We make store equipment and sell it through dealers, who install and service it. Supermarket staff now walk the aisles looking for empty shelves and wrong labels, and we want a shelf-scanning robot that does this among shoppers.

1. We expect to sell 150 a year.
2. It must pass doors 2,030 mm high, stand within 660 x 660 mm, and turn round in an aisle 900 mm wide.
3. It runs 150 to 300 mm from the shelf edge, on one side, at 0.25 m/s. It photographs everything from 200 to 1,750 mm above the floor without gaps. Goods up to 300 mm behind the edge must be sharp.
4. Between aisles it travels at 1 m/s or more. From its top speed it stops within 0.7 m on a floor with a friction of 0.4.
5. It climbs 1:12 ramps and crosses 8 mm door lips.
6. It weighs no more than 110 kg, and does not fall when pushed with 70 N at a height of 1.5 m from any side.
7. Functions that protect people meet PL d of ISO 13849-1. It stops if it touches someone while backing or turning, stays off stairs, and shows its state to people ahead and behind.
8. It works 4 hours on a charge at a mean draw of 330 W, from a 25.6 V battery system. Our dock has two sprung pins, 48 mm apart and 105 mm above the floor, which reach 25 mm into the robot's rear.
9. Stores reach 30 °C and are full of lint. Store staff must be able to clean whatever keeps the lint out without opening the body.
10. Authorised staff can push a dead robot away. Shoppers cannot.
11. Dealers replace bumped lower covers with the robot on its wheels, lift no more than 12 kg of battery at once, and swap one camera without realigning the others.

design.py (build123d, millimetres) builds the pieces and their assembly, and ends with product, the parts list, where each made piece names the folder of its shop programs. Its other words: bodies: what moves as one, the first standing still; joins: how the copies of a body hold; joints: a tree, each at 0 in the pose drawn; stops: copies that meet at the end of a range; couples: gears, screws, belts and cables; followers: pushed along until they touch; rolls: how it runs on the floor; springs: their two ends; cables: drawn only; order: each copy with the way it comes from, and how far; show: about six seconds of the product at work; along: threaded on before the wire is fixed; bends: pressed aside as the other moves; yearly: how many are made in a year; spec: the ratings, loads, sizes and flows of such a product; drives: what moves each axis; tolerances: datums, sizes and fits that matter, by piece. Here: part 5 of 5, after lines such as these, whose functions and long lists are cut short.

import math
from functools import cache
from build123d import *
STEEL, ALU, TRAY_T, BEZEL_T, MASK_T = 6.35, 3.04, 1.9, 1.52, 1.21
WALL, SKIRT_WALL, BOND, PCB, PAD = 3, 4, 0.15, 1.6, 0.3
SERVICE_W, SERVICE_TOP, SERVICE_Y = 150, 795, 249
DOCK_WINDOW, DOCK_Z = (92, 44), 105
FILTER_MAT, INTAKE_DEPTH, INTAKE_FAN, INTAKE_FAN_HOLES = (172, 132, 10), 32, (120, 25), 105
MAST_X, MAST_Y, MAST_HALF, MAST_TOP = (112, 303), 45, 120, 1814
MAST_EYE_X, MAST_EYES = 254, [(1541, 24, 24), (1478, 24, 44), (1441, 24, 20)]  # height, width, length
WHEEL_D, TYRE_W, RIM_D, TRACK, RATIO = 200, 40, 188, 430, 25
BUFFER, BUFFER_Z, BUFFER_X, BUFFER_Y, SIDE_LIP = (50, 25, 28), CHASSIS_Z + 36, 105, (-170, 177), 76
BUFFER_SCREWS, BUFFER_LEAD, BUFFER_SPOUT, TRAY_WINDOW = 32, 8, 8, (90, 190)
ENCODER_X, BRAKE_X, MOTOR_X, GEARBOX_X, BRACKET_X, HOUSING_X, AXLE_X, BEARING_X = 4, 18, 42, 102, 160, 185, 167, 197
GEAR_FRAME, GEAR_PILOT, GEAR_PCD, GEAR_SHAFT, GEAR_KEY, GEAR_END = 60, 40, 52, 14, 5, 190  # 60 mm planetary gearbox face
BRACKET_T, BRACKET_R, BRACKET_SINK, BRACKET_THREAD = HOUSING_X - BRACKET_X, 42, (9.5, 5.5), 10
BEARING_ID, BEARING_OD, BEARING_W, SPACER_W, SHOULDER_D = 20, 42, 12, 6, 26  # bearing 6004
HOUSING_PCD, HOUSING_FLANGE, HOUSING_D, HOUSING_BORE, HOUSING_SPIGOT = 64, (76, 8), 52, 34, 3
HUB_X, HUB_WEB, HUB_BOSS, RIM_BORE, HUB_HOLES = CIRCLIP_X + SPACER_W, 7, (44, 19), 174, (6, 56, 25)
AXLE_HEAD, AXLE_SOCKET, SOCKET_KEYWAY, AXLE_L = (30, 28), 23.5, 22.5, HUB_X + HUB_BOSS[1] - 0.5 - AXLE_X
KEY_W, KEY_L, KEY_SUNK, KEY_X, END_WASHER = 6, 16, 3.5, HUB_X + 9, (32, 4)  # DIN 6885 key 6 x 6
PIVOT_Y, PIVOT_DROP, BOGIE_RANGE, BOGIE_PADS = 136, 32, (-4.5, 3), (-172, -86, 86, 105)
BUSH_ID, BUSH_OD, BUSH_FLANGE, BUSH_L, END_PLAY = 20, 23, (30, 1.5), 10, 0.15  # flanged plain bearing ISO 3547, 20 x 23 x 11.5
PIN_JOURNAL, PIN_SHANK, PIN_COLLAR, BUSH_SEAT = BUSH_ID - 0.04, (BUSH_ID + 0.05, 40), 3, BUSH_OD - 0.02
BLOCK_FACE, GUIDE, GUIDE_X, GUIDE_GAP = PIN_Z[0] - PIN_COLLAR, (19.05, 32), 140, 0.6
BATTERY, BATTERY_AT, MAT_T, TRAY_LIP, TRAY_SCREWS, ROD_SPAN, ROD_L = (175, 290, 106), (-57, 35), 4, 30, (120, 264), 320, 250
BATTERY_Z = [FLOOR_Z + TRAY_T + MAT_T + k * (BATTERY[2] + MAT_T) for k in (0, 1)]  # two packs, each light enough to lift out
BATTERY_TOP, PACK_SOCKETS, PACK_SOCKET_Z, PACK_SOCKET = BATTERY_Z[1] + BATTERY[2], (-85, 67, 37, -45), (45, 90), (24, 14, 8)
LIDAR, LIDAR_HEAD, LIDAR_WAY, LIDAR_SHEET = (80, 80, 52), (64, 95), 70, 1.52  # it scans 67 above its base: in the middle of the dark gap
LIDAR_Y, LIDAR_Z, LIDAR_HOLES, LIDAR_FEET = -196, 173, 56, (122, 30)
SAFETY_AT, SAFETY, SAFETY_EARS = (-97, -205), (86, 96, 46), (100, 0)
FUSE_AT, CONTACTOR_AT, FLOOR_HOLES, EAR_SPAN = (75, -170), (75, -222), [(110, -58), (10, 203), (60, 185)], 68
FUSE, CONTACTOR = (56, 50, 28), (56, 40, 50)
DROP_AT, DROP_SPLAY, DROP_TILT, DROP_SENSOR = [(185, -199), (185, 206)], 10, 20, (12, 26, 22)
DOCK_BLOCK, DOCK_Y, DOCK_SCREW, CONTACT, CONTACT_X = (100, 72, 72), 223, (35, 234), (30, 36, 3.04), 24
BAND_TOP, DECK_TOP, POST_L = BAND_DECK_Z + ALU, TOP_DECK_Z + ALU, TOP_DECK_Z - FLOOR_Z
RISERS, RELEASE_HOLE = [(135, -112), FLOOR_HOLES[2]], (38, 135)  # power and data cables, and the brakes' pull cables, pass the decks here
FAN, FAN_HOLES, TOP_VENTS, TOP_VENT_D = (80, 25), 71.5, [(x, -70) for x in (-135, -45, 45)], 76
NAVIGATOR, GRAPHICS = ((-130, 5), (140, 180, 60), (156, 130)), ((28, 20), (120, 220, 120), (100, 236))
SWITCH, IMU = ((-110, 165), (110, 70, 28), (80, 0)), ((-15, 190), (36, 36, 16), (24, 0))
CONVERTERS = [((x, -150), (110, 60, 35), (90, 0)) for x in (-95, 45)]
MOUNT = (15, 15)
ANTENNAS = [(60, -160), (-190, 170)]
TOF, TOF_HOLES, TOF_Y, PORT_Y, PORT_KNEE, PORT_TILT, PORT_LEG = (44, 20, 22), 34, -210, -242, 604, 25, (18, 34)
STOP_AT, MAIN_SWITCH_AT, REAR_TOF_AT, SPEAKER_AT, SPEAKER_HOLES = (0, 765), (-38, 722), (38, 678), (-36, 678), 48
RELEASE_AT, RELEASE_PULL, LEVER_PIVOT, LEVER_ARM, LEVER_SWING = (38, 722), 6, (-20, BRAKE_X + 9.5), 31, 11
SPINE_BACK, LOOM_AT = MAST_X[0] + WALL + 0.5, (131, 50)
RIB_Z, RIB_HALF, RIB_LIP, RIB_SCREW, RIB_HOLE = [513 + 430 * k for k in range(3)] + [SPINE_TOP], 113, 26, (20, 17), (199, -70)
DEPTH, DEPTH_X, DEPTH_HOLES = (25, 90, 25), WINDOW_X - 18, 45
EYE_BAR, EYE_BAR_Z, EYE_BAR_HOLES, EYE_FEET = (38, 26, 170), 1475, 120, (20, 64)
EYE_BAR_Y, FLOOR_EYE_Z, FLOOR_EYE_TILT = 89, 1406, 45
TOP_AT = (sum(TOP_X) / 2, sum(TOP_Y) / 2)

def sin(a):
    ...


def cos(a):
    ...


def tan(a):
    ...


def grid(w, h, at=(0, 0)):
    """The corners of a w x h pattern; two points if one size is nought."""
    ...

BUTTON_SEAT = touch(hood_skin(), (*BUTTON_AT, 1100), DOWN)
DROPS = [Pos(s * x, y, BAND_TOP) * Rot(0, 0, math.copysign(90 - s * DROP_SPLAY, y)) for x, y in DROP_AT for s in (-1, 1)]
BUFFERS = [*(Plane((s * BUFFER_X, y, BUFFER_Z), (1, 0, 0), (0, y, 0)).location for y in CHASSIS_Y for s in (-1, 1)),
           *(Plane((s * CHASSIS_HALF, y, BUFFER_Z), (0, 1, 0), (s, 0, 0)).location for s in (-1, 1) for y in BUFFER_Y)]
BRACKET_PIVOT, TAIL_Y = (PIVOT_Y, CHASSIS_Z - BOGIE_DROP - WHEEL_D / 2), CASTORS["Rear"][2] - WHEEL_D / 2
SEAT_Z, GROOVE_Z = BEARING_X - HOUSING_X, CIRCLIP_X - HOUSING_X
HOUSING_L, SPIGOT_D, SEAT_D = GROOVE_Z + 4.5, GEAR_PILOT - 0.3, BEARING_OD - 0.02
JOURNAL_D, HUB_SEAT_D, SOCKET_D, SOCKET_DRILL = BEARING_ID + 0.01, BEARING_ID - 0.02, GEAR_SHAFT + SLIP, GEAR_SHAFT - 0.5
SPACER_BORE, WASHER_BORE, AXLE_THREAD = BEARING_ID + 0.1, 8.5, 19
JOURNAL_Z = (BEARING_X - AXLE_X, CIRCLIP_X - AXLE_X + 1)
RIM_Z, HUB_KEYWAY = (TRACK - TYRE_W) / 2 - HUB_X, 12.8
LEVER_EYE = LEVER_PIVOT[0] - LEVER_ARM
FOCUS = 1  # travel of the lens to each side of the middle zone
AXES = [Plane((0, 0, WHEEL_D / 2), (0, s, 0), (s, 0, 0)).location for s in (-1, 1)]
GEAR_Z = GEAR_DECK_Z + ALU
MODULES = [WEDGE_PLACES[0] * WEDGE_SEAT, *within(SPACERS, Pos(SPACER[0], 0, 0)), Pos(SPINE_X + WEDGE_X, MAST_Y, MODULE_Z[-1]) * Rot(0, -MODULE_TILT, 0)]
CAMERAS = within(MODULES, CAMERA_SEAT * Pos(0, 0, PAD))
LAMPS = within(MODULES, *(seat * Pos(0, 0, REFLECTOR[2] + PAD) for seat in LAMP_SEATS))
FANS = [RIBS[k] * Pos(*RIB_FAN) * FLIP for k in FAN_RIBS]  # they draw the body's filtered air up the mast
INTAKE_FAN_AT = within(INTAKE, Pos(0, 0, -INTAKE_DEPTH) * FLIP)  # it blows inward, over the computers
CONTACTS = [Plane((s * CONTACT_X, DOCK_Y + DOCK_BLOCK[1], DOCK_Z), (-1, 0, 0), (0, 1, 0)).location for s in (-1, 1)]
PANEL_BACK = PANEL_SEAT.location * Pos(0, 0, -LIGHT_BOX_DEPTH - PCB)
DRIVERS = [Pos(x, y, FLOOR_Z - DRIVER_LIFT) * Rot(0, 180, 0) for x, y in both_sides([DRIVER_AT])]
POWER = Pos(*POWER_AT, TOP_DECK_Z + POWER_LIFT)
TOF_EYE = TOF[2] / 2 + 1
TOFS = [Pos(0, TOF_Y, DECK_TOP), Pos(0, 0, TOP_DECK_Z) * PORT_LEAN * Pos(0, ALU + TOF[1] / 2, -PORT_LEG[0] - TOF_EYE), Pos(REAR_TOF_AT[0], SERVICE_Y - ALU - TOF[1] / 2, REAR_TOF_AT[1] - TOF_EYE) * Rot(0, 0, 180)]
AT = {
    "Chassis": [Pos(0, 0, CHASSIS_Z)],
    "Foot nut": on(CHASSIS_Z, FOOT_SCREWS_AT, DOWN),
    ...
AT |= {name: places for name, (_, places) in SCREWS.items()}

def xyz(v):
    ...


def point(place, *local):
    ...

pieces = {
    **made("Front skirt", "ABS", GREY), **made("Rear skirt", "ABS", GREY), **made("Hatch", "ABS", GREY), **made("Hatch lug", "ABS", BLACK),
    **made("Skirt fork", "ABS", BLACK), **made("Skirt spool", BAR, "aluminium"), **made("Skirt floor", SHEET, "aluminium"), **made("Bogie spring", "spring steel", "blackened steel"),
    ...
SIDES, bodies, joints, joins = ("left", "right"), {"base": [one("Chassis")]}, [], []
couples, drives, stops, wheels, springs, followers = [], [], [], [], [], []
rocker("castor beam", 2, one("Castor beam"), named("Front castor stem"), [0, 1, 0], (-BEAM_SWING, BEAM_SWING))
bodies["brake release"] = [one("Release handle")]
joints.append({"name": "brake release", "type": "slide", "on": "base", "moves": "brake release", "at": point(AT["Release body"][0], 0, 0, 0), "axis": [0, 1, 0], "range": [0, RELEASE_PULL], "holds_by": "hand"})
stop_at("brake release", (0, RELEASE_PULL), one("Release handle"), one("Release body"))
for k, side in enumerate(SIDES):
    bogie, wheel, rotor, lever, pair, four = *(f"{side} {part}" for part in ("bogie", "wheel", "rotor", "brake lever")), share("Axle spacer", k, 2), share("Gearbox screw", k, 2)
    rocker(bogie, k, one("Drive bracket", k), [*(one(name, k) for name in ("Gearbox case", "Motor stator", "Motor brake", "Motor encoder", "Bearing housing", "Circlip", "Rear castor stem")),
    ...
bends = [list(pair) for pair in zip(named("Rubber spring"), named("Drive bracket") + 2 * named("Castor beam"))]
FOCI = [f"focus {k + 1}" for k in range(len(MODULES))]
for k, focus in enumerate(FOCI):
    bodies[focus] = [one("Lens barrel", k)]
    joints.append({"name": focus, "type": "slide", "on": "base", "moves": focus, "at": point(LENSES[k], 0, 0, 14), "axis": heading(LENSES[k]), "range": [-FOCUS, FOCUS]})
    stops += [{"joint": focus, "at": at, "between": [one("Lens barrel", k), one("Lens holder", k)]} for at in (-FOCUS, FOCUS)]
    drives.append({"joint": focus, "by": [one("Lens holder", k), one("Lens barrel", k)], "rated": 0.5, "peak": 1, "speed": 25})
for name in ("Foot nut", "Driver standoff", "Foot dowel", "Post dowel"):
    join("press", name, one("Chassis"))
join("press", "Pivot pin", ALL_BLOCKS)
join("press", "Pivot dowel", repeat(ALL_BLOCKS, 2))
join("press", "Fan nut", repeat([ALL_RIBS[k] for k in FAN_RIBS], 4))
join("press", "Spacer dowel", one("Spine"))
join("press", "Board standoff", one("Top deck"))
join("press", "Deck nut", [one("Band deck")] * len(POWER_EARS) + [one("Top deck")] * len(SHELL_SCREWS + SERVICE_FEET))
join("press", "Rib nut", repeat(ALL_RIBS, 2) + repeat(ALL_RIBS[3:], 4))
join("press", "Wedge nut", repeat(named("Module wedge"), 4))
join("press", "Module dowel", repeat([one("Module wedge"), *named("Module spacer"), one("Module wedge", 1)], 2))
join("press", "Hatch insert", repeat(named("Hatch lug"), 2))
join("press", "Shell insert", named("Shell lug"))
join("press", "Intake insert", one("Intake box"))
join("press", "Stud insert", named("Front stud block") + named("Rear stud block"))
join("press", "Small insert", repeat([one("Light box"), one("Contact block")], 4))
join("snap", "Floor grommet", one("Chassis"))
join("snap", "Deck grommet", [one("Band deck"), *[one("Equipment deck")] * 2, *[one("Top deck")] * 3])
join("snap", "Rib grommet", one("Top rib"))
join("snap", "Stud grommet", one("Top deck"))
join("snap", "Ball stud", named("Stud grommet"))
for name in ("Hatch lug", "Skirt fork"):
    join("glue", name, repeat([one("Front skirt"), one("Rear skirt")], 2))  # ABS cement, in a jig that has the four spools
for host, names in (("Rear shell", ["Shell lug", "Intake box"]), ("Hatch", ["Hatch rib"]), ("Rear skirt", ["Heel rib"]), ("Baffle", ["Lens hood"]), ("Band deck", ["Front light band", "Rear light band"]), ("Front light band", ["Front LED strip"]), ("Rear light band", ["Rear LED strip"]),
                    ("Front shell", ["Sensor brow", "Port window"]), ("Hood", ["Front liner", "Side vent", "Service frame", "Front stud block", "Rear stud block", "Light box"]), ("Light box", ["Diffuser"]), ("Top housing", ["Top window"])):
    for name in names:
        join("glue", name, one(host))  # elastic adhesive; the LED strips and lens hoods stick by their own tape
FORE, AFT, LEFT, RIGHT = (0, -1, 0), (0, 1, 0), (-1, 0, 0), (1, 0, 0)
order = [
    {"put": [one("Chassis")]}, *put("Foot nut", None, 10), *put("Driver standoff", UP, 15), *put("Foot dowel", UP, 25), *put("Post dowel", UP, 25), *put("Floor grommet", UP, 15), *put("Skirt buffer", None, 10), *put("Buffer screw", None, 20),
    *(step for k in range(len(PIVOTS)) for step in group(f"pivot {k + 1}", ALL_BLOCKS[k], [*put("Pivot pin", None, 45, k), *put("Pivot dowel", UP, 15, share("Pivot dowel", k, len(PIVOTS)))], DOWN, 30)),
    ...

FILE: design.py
# ---------------------------------------------------------------- cables
# Rails
#   Two 25.6 V packs meet in the fuse block. The dock contacts feed the packs' own fused charge ports, 15 A, which their management boards keep dead until they see the charger's voltage.
#     These boards report docking, current, temperature and state of charge over CAN, through the power board.
#   Motor rail, 25.6 V, 2 x 8 A rated, 2 x 16 A for seconds: 30 A fuse -> contactor -> each motor driver -> phases. Its return is never switched, and is the drivers' only ground.
#     Hall sensors and encoder come back on a cable of their own.
#   System rail, 25.6 V, 14 A: 20 A fuse -> main switch -> power board -> 15 A and 10 A fuses -> both converters.
#   Computer rail, 19 V, 8 A: computer converter -> both computers. Their USB ports feed the depth sensors, top cameras and inertial sensor, 5 V, 4 A.
#   Stabilised rail, 24 V, 7 A: lamp converter -> power board, and from there
#     1 A fuse each -> seven camera boards -> lens motor and two lamp boards;  2 A fuse -> three fans, LED strips, lit panel, network switch and the stop chain's second channel;
#     1 A fuse -> the drivers' and the board's own logic;  1 A fuse -> safety scanner and safety controller -> four drop sensors;
#     1 A fuse -> stop button -> safety controller's first relay -> contactor's coil, both brakes, and the resistors that precharge the drivers.
#   5 V, 1 A, made on the power board: its controller and CAN.
# Stop chain, two hard-wired channels. The first, stop button and first safety relay in series, breaks the current of the brakes and of the contactor's coil; the motors cannot feed either.
#   The second, stop button, brake release's contact and second safety relay in series, opens the drivers' enable line.
#   The safety controller opens both relays on: the scanner's OSSDs, either loop of safety edges, a drop sensor that loses the floor, a welded contactor, a missing heartbeat from the power board,
#   or too much speed at the encoders. The scanner's field reaches 0.9 m ahead and guards all travel above creep speed; backing, turning on the spot and docking are held to 0.1 m/s, and the skirt guards them.
#   The drivers ramp the speed at 0.5 m/s2.
# With the staff's key turned, the release handle lifts both brakes without power for as long as it is pulled, so that the robot can be walked away.
# A cable with several cores is drawn as one line, without its plugs and the ties that hold it to decks and spine
cables = []


def cable(d, *corners, finish="black rubber", bend=3.3, first="base", last=()):
    """A cable along straight runs, bent at so many diameters. first and last: the bodies that carry its ends."""
    corners = [Vector(*c) for c in corners]
    ways = [(b - a).normalized() for a, b in zip(corners, corners[1:])]
    through = [(corners[0], ways[0])]
    for c, u, v in zip(corners[1:], ways, ways[1:]):
        lead = max(bend * d * tan(u.get_angle(v) / 2), d)
        through += [(c - u * lead, u), (c + v * lead, v)]
    through.append((corners[-1], ways[-1]))
    carriers = [first, *["base"] * (len(through) - 1 - len(last)), *last]
    cables.append({"d": d, "finish": finish, "through": [[body, xyz(p), xyz(way)] for body, (p, way) in zip(carriers, through)]})


# sockets, in each board's own x and y
DRIVER_SOCKETS = {"supply": (-28, 39), "motor": (-2, 39), "encoder": (43, -14), "control": (-43, -14)}
POWER_SOCKETS = {**{f"fan {k + 1}": (-68 + 10 * k, -57) for k in range(len(FANS) + 1)},
                 **{name: (-32 + 18 * k, -57) for k, name in enumerate(("front strip", "safety", "relays", "left drive", "right drive", "coil"))},
                 **{f"camera {k + 1}": (-62 + 13 * k, -41) for k in range(len(MODULES))}, "lidar": (32, -41),
                 **{name: (-67 + 13 * k, 57) for k, name in enumerate(("panel", "pause", "stop", "data", "battery", "rear strip", "network"))},
                 "supply": (75, 42), "computers": (75, 14), "lamps": (75, -6), "stabilised": (75, -28)}
CAMERA_SOCKETS = {"supply": (-12, 43), "data": (9, 43), "lamp 1": (11, -43), "lamp 2": (-11, -43), "lens": (-21, 0)}
LAMP_SOCKET, PANEL_SOCKET = (10.5, -43), (0, -46)
INLET_PITCH = 7.2  # XT60, the power board's supply
RED, BLUE, GREY_WIRE = "red rubber", "blue rubber", "grey rubber"
LOOM_Z, OVER_GEAR, OVER_DECK = 602, GEAR_Z + 152, DECK_TOP + 62
HOOD_LOOP, HOOD_LOOP_Z = (-170, -130), (770, 800)
PACK_SIDE, PACK_BACK = (at + size / 2 - PACK_SOCKET[2] for at, size in zip(BATTERY_AT, BATTERY))
FUSE_Z, FUSE_TOP, CONTACTOR_TOP = BAND_TOP + 14, BAND_TOP + FUSE[2], BAND_TOP + CONTACTOR[2]


def lane(hole, k, of=7, r=10):
    """The k-th of several places side by side in a grommet."""
    return hole[0] + r * cos(360 * k / of), hole[1] + r * sin(360 * k / of)


def to_power_board(socket, at):
    """The way up through the top deck's hole and down into a socket of the power board."""
    x, y, z = point(POWER, *POWER_SOCKETS[socket], PCB + 2)
    return [(*at, OVER_DECK), (x, y, OVER_DECK), (x, y, z)]


def to_safety(k, z=345):
    """The way down into the k-th plug of the safety controller."""
    x, y = SAFETY_AT[0] - 33 + 11 * (k % 7), SAFETY_AT[1] + 36 - 72 * (k // 7)
    return [(x, y, z), (x, y, BAND_TOP + SAFETY[2])]


def up_to_safety(k, z):
    """The same from the drive bay, up in front of the batteries."""
    over, plug = to_safety(k)
    return [(over[0] - 10, -132, z), (over[0] - 10, -132, over[2]), over, plug]


for z, lanes in zip(BATTERY_Z, ((51, 58), (88, 95))):
    for x, s, finish in zip(lanes, (-1, 1), (RED, "black rubber")):
        y, low = BATTERY_AT[1] + PACK_SOCKETS[0] + 5 * s, z + PACK_SOCKET_Z[0]
        cable(6, (PACK_SIDE, y, low), (x, y, low), (x, y, FUSE_Z), (x, FUSE_AT[1] + FUSE[1] / 2, FUSE_Z), finish=finish)
low, high = (z + PACK_SOCKET_Z[1] for z in BATTERY_Z)
for s, finish in ((-1, "black rubber"), (1, RED)):
    x, link = (BATTERY_AT[0] + u + s * 6 for u in PACK_SOCKETS[1:3])
    cable(5, point(CONTACTS[s > 0], 0, 0, 0), (s * CONTACT_X, 245, DOCK_Z), (x, 200, DOCK_Z), (x, 200, high), (x, PACK_BACK, high), finish=finish)
    cable(5, (link, PACK_BACK, high), (link, 200, high), (link, 200, low), (link, PACK_BACK, low), finish=finish)
x, up = BATTERY_AT[0] + PACK_SOCKETS[3], lane(RISERS[1], 3)
cable(3, (x - 5, PACK_BACK, high), (x - 5, 195, high), (x - 5, 195, low), (x - 5, PACK_BACK, low), finish=GREY_WIRE)
cable(3, (x + 5, PACK_BACK, high), (x + 5, 208, high), (20, 208, high + 25), (*up, high + 35), *to_power_board("battery", up), finish=GREY_WIRE)
cable(7, (95, FUSE_AT[1], FUSE_TOP), (95, FUSE_AT[1], 335), (95, CONTACTOR_AT[1], 335), (95, CONTACTOR_AT[1], CONTACTOR_TOP), finish=RED)
feed = lane(RISERS[0], 0, r=0)
cable(8, (90, -154, FUSE_TOP), (90, -154, 335), (*feed, 335), (*feed, MAIN_SWITCH_AT[1] + 10), (MAIN_SWITCH_AT[0] + 4, 150, MAIN_SWITCH_AT[1]), (MAIN_SWITCH_AT[0] + 4, SERVICE_Y - 42, MAIN_SWITCH_AT[1]), finish=RED)
home, (plus, minus) = lane(RISERS[0], 1, 14, 11), [point(POWER, *p, PCB + 2) for p in grid(INLET_PITCH, 0, POWER_SOCKETS["supply"])]
cable(8, (MAIN_SWITCH_AT[0] - 4, SERVICE_Y - 42, MAIN_SWITCH_AT[1]), (MAIN_SWITCH_AT[0] - 4, 180, MAIN_SWITCH_AT[1]), (*plus[:2], MAIN_SWITCH_AT[1]), plus, finish=RED)
cable(6, (100, -154, FUSE_TOP), (100, -154, 322), (*home, 322), (*home, OVER_DECK), (*minus[:2], OVER_DECK), minus)
cable(4, (STOP_AT[0], SERVICE_Y - 42, STOP_AT[1]), (STOP_AT[0], 160, STOP_AT[1]), *to_power_board("stop", (-60, 150))[1:], finish=GREY_WIRE)
cable(3, (RELEASE_AT[0], SERVICE_Y - 28, RELEASE_AT[1] + 10), (RELEASE_AT[0], SERVICE_Y - 28, STOP_AT[1]), (STOP_AT[0] + 10, SERVICE_Y - 28, STOP_AT[1]), finish=GREY_WIRE)
cable(3, (85, -208, CONTACTOR_TOP), (85, -208, 360), (*lane(RISERS[0], 4), 380), *to_power_board("coil", lane(RISERS[0], 4)), finish=GREY_WIRE)
cable(3, (60, -236, CONTACTOR_TOP), (60, -236, 345), *to_safety(13), finish=GREY_WIRE)
for k, socket in enumerate(("safety", "relays")):
    up = lane(RISERS[0], k)
    cable(4, *to_safety(11 + k, 385 + 6 * k)[::-1], (*up, 385 + 6 * k), *to_power_board(socket, up), finish=GREY_WIRE)

for k, (side, s) in enumerate(zip(SIDES, (-1, 1))):
    socket = {name: point(DRIVERS[k], *at, PCB + 3) for name, at in DRIVER_SOCKETS.items()}
    bogie = [f"{side} bogie"]
    for i, finish, start, over, drop in ((1, RED, (CONTACTOR_AT[1], CONTACTOR_TOP), 335, -126), (-1, "black rubber", (FUSE_AT[1], FUSE_TOP), 312, -112)):
        (x, y, z), out = Vector(*socket["supply"]) + Vector(3 * i, 0), 73 + 4 * s
        down = (FLOOR_HOLES[0][0] - 4 + 3 * i, FLOOR_HOLES[0][1] + 1 - 4 * s)
        under = [(*down, 95), (20, -46, 95), (x, -48, z)] if s < 0 else [(*down, z)]
        cable(6, (out, *start), (out, start[0], over), (out, drop, over), (out, drop, 228), (*down, 190), *under, (x, y, z), finish=finish)
    x, y, z = socket["motor"]
    cable(8, (x, y, z), (x, -52, z), (s * 60, -52, 62), (s * 60, -8, 62), last=bogie * 3)
    x, y, z = socket["encoder"]
    cable(5, (x, y, z), (x, y, 102), (s * 11, -60, 72), (s * 11, -7, 72), finish=GREY_WIRE, last=bogie * 3)
    down = (FLOOR_HOLES[0][0] + 4, FLOOR_HOLES[0][1] + 11 * s)
    cable(3, *up_to_safety(3 + k, 200 + 4 * k)[::-1], (50, -132, 200 + 4 * k), (*down, 200 + 4 * k), (*down, 78), (s * 11, -45, 76), (s * 11, -7, 76), finish=GREY_WIRE, last=bogie * 3)
    x, y, z = socket["control"]
    down, up = (FLOOR_HOLES[0][0] + 9, FLOOR_HOLES[0][1] + 3 * s), lane(RISERS[0], 2 + k)
    cable(4, (x, y, z), (x, y, 97 + 9 * s), (*down, 97 + 9 * s), (*down, 195), (*up, 225), *to_power_board(f"{side} drive", up), finish=GREY_WIRE)
    (x, z), (a, b) = (RELEASE_AT[0] + 2.5 * s, RELEASE_AT[1]), (RISERS[1][0] + 2.5 * s, RISERS[1][1])
    cable(4.5, (x, SERVICE_Y - 22, z), (x, RELEASE_HOLE[1], z), (x, RELEASE_HOLE[1], 615), (a, b, 565), (a, b, WHEEL_D / 2 + LEVER_EYE), (s * 95, PIVOT_Y, WHEEL_D / 2 + LEVER_EYE),
          point(AXES[k], 0, LEVER_EYE, 95), point(AXES[k], 0, LEVER_EYE, LEVER_PIVOT[1] + 1.5), bend=10, first="brake release", last=[*bogie * 2, f"{side} brake lever"])  # Bowden cable

for k, sensor in enumerate(AT["Drop sensor"]):
    level = (365, 425)[k // 2]
    over = [(math.copysign(150, sensor.position.X), 195, level), (36 + k, 195, level), (36 + k, -140, level)] * (k > 1)
    cable(2.5, point(sensor, -DROP_SENSOR[0] / 2, 0, 9), point(sensor, -25, 0, 9), point(DROPS[k], 10, 0, level - BAND_TOP - 60 * (k > 1)), *over, *to_safety(7 + k, level), finish=GREY_WIRE)
for k in (0, 1):  # the safety edges lie in a front and a rear loop, each with its end resistor
    chain = [BUFFERS[i] for i in (4 + k, 2 * k, 2 * k + 1, 6 + k)]
    lead = lambda seat, z: [Vector(*point(seat, 0, 0, -deep)) + Vector(0, 0, z) for deep in (BUFFER_SPOUT, BUFFER_SPOUT + 9)]
    for a, b in zip(chain, chain[1:]):
        (p, q), (r, t) = lead(a, 1.5), lead(b, -1.5)
        corner = [(max(q.X, t.X, key=abs), max(q.Y, t.Y, key=abs), BUFFER_Z)] * (q.X * t.X > 0)
        cable(2.5, p, q, *corner, t, r, finish=GREY_WIRE)
    p, _ = lead(chain[0], -1.5)
    cable(2.5, p, (-160, p.Y, p.Z), (-160, -132, p.Z), *up_to_safety(k, p.Z), finish=GREY_WIRE)

up, (x, y, z) = lane(RISERS[1], 13, 14, 13), point(INTAKE_FAN_AT[0], -INTAKE_FAN[0] / 2, 0, INTAKE_FAN[1] / 2)
cable(3, (x, y, z), (x + 20, y, z), (*up, z + 20), *to_power_board("fan 3", up))  # with a plug at the fan, so that the rear shell comes off
up = lane(RISERS[0], 6)
cable(3, (122, -271.5, 266), (122, -271.5, 286), (122, -200, 286), (*up, 300), *to_power_board("front strip", up))
up = lane(RISERS[1], 0)
cable(3, (up[0], 279.8, 266), (up[0], 279.8, 286), (*up, 300), *to_power_board("rear strip", up))
# Both leads to the hood have a service loop, so that it lifts clear of the service panel before they are unplugged
cable(3, point(PANEL_BACK, *PANEL_SOCKET, 0), point(PANEL_BACK, *PANEL_SOCKET, -40), (*HOOD_LOOP, HOOD_LOOP_Z[0]), *to_power_board("panel", (-160, 60)))
cable(3, point(BUTTON_SEAT.location, 0, 0, -42), point(BUTTON_SEAT.location, 0, 0, -120), (*HOOD_LOOP, HOOD_LOOP_Z[1]), *to_power_board("pause", (-110, 100)))

for k, ((x, y), size, _) in enumerate(CONVERTERS):
    up = lane(RISERS[0], 3 + 7 * k, 14, 5)
    for dx, socket in ([(40, "computers")], [(40, "lamps"), (-40, "stabilised")])[k]:
        cable(6, (x + dx, y, GEAR_Z + size[2]), (x + dx, y, 525), (*up, 605), *to_power_board(socket, up), finish=RED)
for k, ((x, y), size, _) in enumerate((NAVIGATOR, GRAPHICS)):
    start = (CONVERTERS[0][0][0] + (-35, 10)[k], CONVERTERS[0][0][1])
    cable(5, (*start, GEAR_Z + 35), (*start, 505), (x, -130, 505), (x, -116, 480), (x, y - size[1] / 2 - 4, 480), finish=RED)


def to_computer(case, k):
    """The way down into the k-th port at the back of a computer."""
    (x, y), size, _ = case
    x, y, z = x - 25 + 10 * (k % 6), y + size[1] / 2 + 4, GEAR_Z + MOUNT[1] + 24 + 8 * (k // 6)
    return [(x, y + 24, OVER_GEAR), (x, y + 24, z), (x, y, z)]


def to_switch(k):
    x, y = SWITCH[0][0] - 45 + 18 * (k % 6), SWITCH[0][1] + 8 + 14 * (k // 6)
    return [(x, y, OVER_GEAR + 5), (x, y, GEAR_Z + SWITCH[1][2])]


up = lane(RISERS[0], 11, 14, 5)
LIDAR_BACK = LIDAR_Y + LIDAR[1] / 2
cable(4, (-20, LIDAR_BACK, 212), (-20, -138, 212), (-70, -138, 212), *up_to_safety(5, 212), finish=GREY_WIRE)
cable(5, (0, LIDAR_BACK, 208), (0, -130, 208), (50, -126, 208), (*up, 215), (*up, OVER_GEAR + 5), (60, -40, OVER_GEAR + 5), *to_switch(7), finish=BLUE)
up = lane(RISERS[0], 7, 14, 13)
cable(3, (-10, LIDAR_BACK, 216), (-10, -140, 216), (50, -138, 216), (*up, 230), *to_power_board("lidar", up), finish=RED)
cable(3, *to_switch(8)[::-1], (*lane(RISERS[1], 1), 615), *to_power_board("network", lane(RISERS[1], 1)))
cable(4, *to_computer(NAVIGATOR, 0)[::-1], (*lane(RISERS[1], 2), 615), *to_power_board("data", lane(RISERS[1], 2)), finish=GREY_WIRE)
for k, case in enumerate((NAVIGATOR, GRAPHICS)):
    cable(4.5, *to_computer(case, 11)[::-1], *to_switch(10 - k), finish=BLUE)
cable(3, (*IMU[0], GEAR_Z + IMU[1][2]), (*IMU[0], OVER_GEAR), *to_computer(NAVIGATOR, 1), finish=GREY_WIRE)
cable(4, point(TOFS[1], 0, TOF[1] / 2, TOF_EYE), point(TOFS[1], 0, 45, TOF_EYE), (-60, -100, OVER_GEAR + 5), *to_computer(NAVIGATOR, 2), finish=GREY_WIRE)
over_top = {3: [(0, TOF_Y + 10, DECK_TOP + 11), (0, -175, DECK_TOP + 11), (30, -110, 680)], 4: [(REAR_TOF_AT[0], SERVICE_Y - ALU - TOF[1], REAR_TOF_AT[1]), (REAR_TOF_AT[0], 208, REAR_TOF_AT[1])],
            5: [(SPEAKER_AT[0], SERVICE_Y - ALU - 18, SPEAKER_AT[1]), (SPEAKER_AT[0], 200, SPEAKER_AT[1])],
            6: [(ANTENNAS[0][0], ANTENNAS[0][1] + 9, 655), (ANTENNAS[0][0], -120, 655), (70, -60, 680)], 7: [(ANTENNAS[1][0] + 9, ANTENNAS[1][1], 655), (-140, ANTENNAS[1][1], 655), (-60, 175, 680)]}
for k, start in over_top.items():
    down = lane(RISERS[1], k, r=10 * (k < 7))
    cable(3, *start, (*down, 680), (*down, 615), *to_computer(NAVIGATOR, k), finish=GREY_WIRE)


def up_mast(s, k, z, reach, level=LOOM_Z):
    """From the body into the spine's front (s = -1) or rear (s = 1) channel, along it to height z, and out to x = reach."""
    x, y, clear = LOOM_AT[0] + 2.5 * (k % 3 - 1), MAST_Y + s * (LOOM_AT[1] - 6 + 3.5 * (k // 3)), MAST_Y + s * 83
    return [(85, clear, level + 2.5 * k), (x, clear, level + 2.5 * k), (x, y, level + 2.5 * k), (x, y, z), (x, clear, z), (reach, clear, z)]


def board_to_mast(socket, k, z, reach):
    return [*to_power_board(socket, (0, 0))[:0:-1], *up_mast(-1, k, z, reach, DECK_TOP + 8)]


for k, (module, camera) in enumerate(zip(MODULES, CAMERAS)):
    (supply, inlet), (data, port_at) = ([point(camera, CAMERA_SOCKETS[name][0], v, PCB + 2) for v in (84, CAMERA_SOCKETS[name][1])] for name in ("supply", "data"))
    cable(3.5, *board_to_mast(f"camera {k + 1}", k, supply[2], supply[0]), supply, inlet, finish=RED)
    cable(4.5, *to_switch(k)[::-1], *up_mast(1, k, data[2], data[0]), data, port_at, finish=BLUE)
    u, v = CAMERA_SOCKETS["lens"]
    cable(2, point(camera, u, v, PCB + 2), point(camera, u, v, PCB + 20), point(camera, -10, v, PCB + 20), finish=GREY_WIRE)
    for i in (0, 1):
        (u, v), lamp = CAMERA_SOCKETS[f"lamp {i + 1}"], LAMPS[2 * k + i]
        cable(3, point(camera, u, v, PCB + 2), point(camera, u, -76, PCB + 2), point(lamp, LAMP_SOCKET[0], -76, PCB + 2), point(lamp, *LAMP_SOCKET, PCB + 2), finish=RED)
for k, fan in enumerate(FANS):
    x, y, z = point(fan, 0, 0, FAN[1] / 2)
    cable(3, *board_to_mast(f"fan {k + 1}", 9 + k, z, x), (x, y - FAN[0] / 2, z))
for k, z in enumerate(z + DEPTH[2] / 2 for z in RIB_Z[:3]):
    cable(3.5, *to_computer(GRAPHICS, k)[::-1], *up_mast(-1, 7 + k, z, 200), (200, MAST_Y - 20, z), (DEPTH_X - DEPTH[0] / 2, MAST_Y - 20, z), finish=GREY_WIRE)
for k, s in enumerate((-1, 1)):
    z, y = EYE_BAR_Z + EYE_BAR[2] / 2, MAST_Y + s * (EYE_BAR_Y + 13)
    cable(3.5, *to_computer(NAVIGATOR, 8 + k)[::-1], *up_mast(s, 10, z + 25, 200), (MAST_EYE_X, y, z + 25), (MAST_EYE_X, y, z), finish=GREY_WIRE)
for k, seat in enumerate(AT["Top camera"]):
    up, end = lane((RIB_HOLE[0], MAST_Y + RIB_HOLE[1]), k, 4, 3.5), point(seat, (-10, -10, 10, -10)[k], 0, 1.5)
    last = [(*up, 1850), (TOP_AT[0] - 30, TOP_AT[1] - 22, 1860), (TOP_AT[0] + 12.6, TOP_AT[1] - 22, 1860), (TOP_AT[0] + 12.6, TOP_AT[1] - 22, end[2])] if k == 1 else [(*up, end[2] - 25), (TOP_AT[0] - 24, *end[1:])]
    cable(2.5, *to_computer(GRAPHICS, 3 + k)[::-1], *up_mast(-1, 11, 1780 - 4 * k, 180)[:-1], (up[0], MAST_Y - 83, 1780 - 4 * k), (*up, 1790), *last, end, finish=GREY_WIRE)


# ---------------------------------------------------------------- what the drawings hold closer than ISO 2768-mK
def fit(d, z, size, at=(0, 0), **more):
    """A round face about z, by a point on its skin."""
    return {"at": [at[0], at[1] + d / 2, z], "size": size, "ra": 0.8, **more}


def drawing(seat, register, *features):
    """The seat is datum A and the first fit datum B."""
    return {"general": "ISO 2768-mK", "datums": [list(seat), register["at"]], "features": [register, *features]}


def keyway(x, w, z):
    return [{"at": [x, s * w / 2, z], "place": 0.02} for s in (-1, 1)]


tolerances = {
    "Drive bracket": drawing((45, 25, BRACKET_T), fit(GEAR_PILOT, BRACKET_T / 2, "H7"), fit(BUSH_SEAT, BRACKET_T / 2, "JS7", BRACKET_PIVOT)),
    "Castor beam": drawing((30, 0, 0), fit(BUSH_SEAT, BRACKET_T / 2, "JS7")),
    **dict.fromkeys(("Pivot block", "Bogie block"), drawing((0, 20, BLOCK_FACE), fit(BUSH_ID, BLOCK_FACE - 20, "H7"))),
    "Pivot pin": drawing((0, 13, BLOCK_FACE), fit(PIN_SHANK[0], BLOCK_FACE - 20, "js7"), fit(PIN_JOURNAL, BRACKET_T / 2, "js7")),
    "Bearing housing": drawing((0, HOUSING_D / 2, 0), fit(SEAT_D, SEAT_Z + BEARING_W / 2, "JS7"), fit(SPIGOT_D, -1, "h9")),
    "Axle": drawing((0, SHOULDER_D / 2 - 1, JOURNAL_Z[0]), fit(JOURNAL_D, JOURNAL_Z[0] + BEARING_W / 2, "js6"), fit(HUB_SEAT_D, KEY_X - AXLE_X, "h7"), fit(SOCKET_D, AXLE_SOCKET / 2, "H7", position=0.03),
                    *keyway(HUB_SEAT_D / 2 - 2, KEY_W, KEY_X - AXLE_X), *keyway(SOCKET_D / 2 + 2, GEAR_KEY, AXLE_SOCKET / 2)),
    "Wheel hub": drawing((0, 20, 0), fit(BEARING_ID, HUB_BOSS[1] / 2, "H7"), *keyway(HUB_KEYWAY - 1.5, KEY_W, HUB_BOSS[1] / 2)),
    "Axle spacer": drawing((0, SHOULDER_D / 2 - 1, 0), fit(SPACER_BORE, SPACER_W / 2, "H10")),
}

product = {
    "name": "Shelf-scanning retail robot",
    "yearly": 150,
    "pieces": pieces, "bodies": bodies, "joins": joins, "joints": joints, "stops": stops, "couples": couples, "drives": drives, "cables": cables,
    "springs": springs, "followers": followers, "bends": bends,
    "rolls": {"along": list(FORE), "wheels": wheels},
    "order": order, "tolerances": tolerances,
    "show": [{"light": True, "seconds": 0.5},
             *({"move": {"roll": 250 * (k + 1), **dict.fromkeys(FOCI, zone)}, "seconds": 1, "steady": True} for k, zone in enumerate((FOCUS, -FOCUS, FOCUS, -FOCUS))),
             {"move": {"roll": 1150, **dict.fromkeys(FOCI, 0)}, "seconds": 1.5}],
    "spec": {"size": [595, 607, 1950], "grams": 85000, "volts": 25.6, "watts": 330, "run_hours": 4},
}
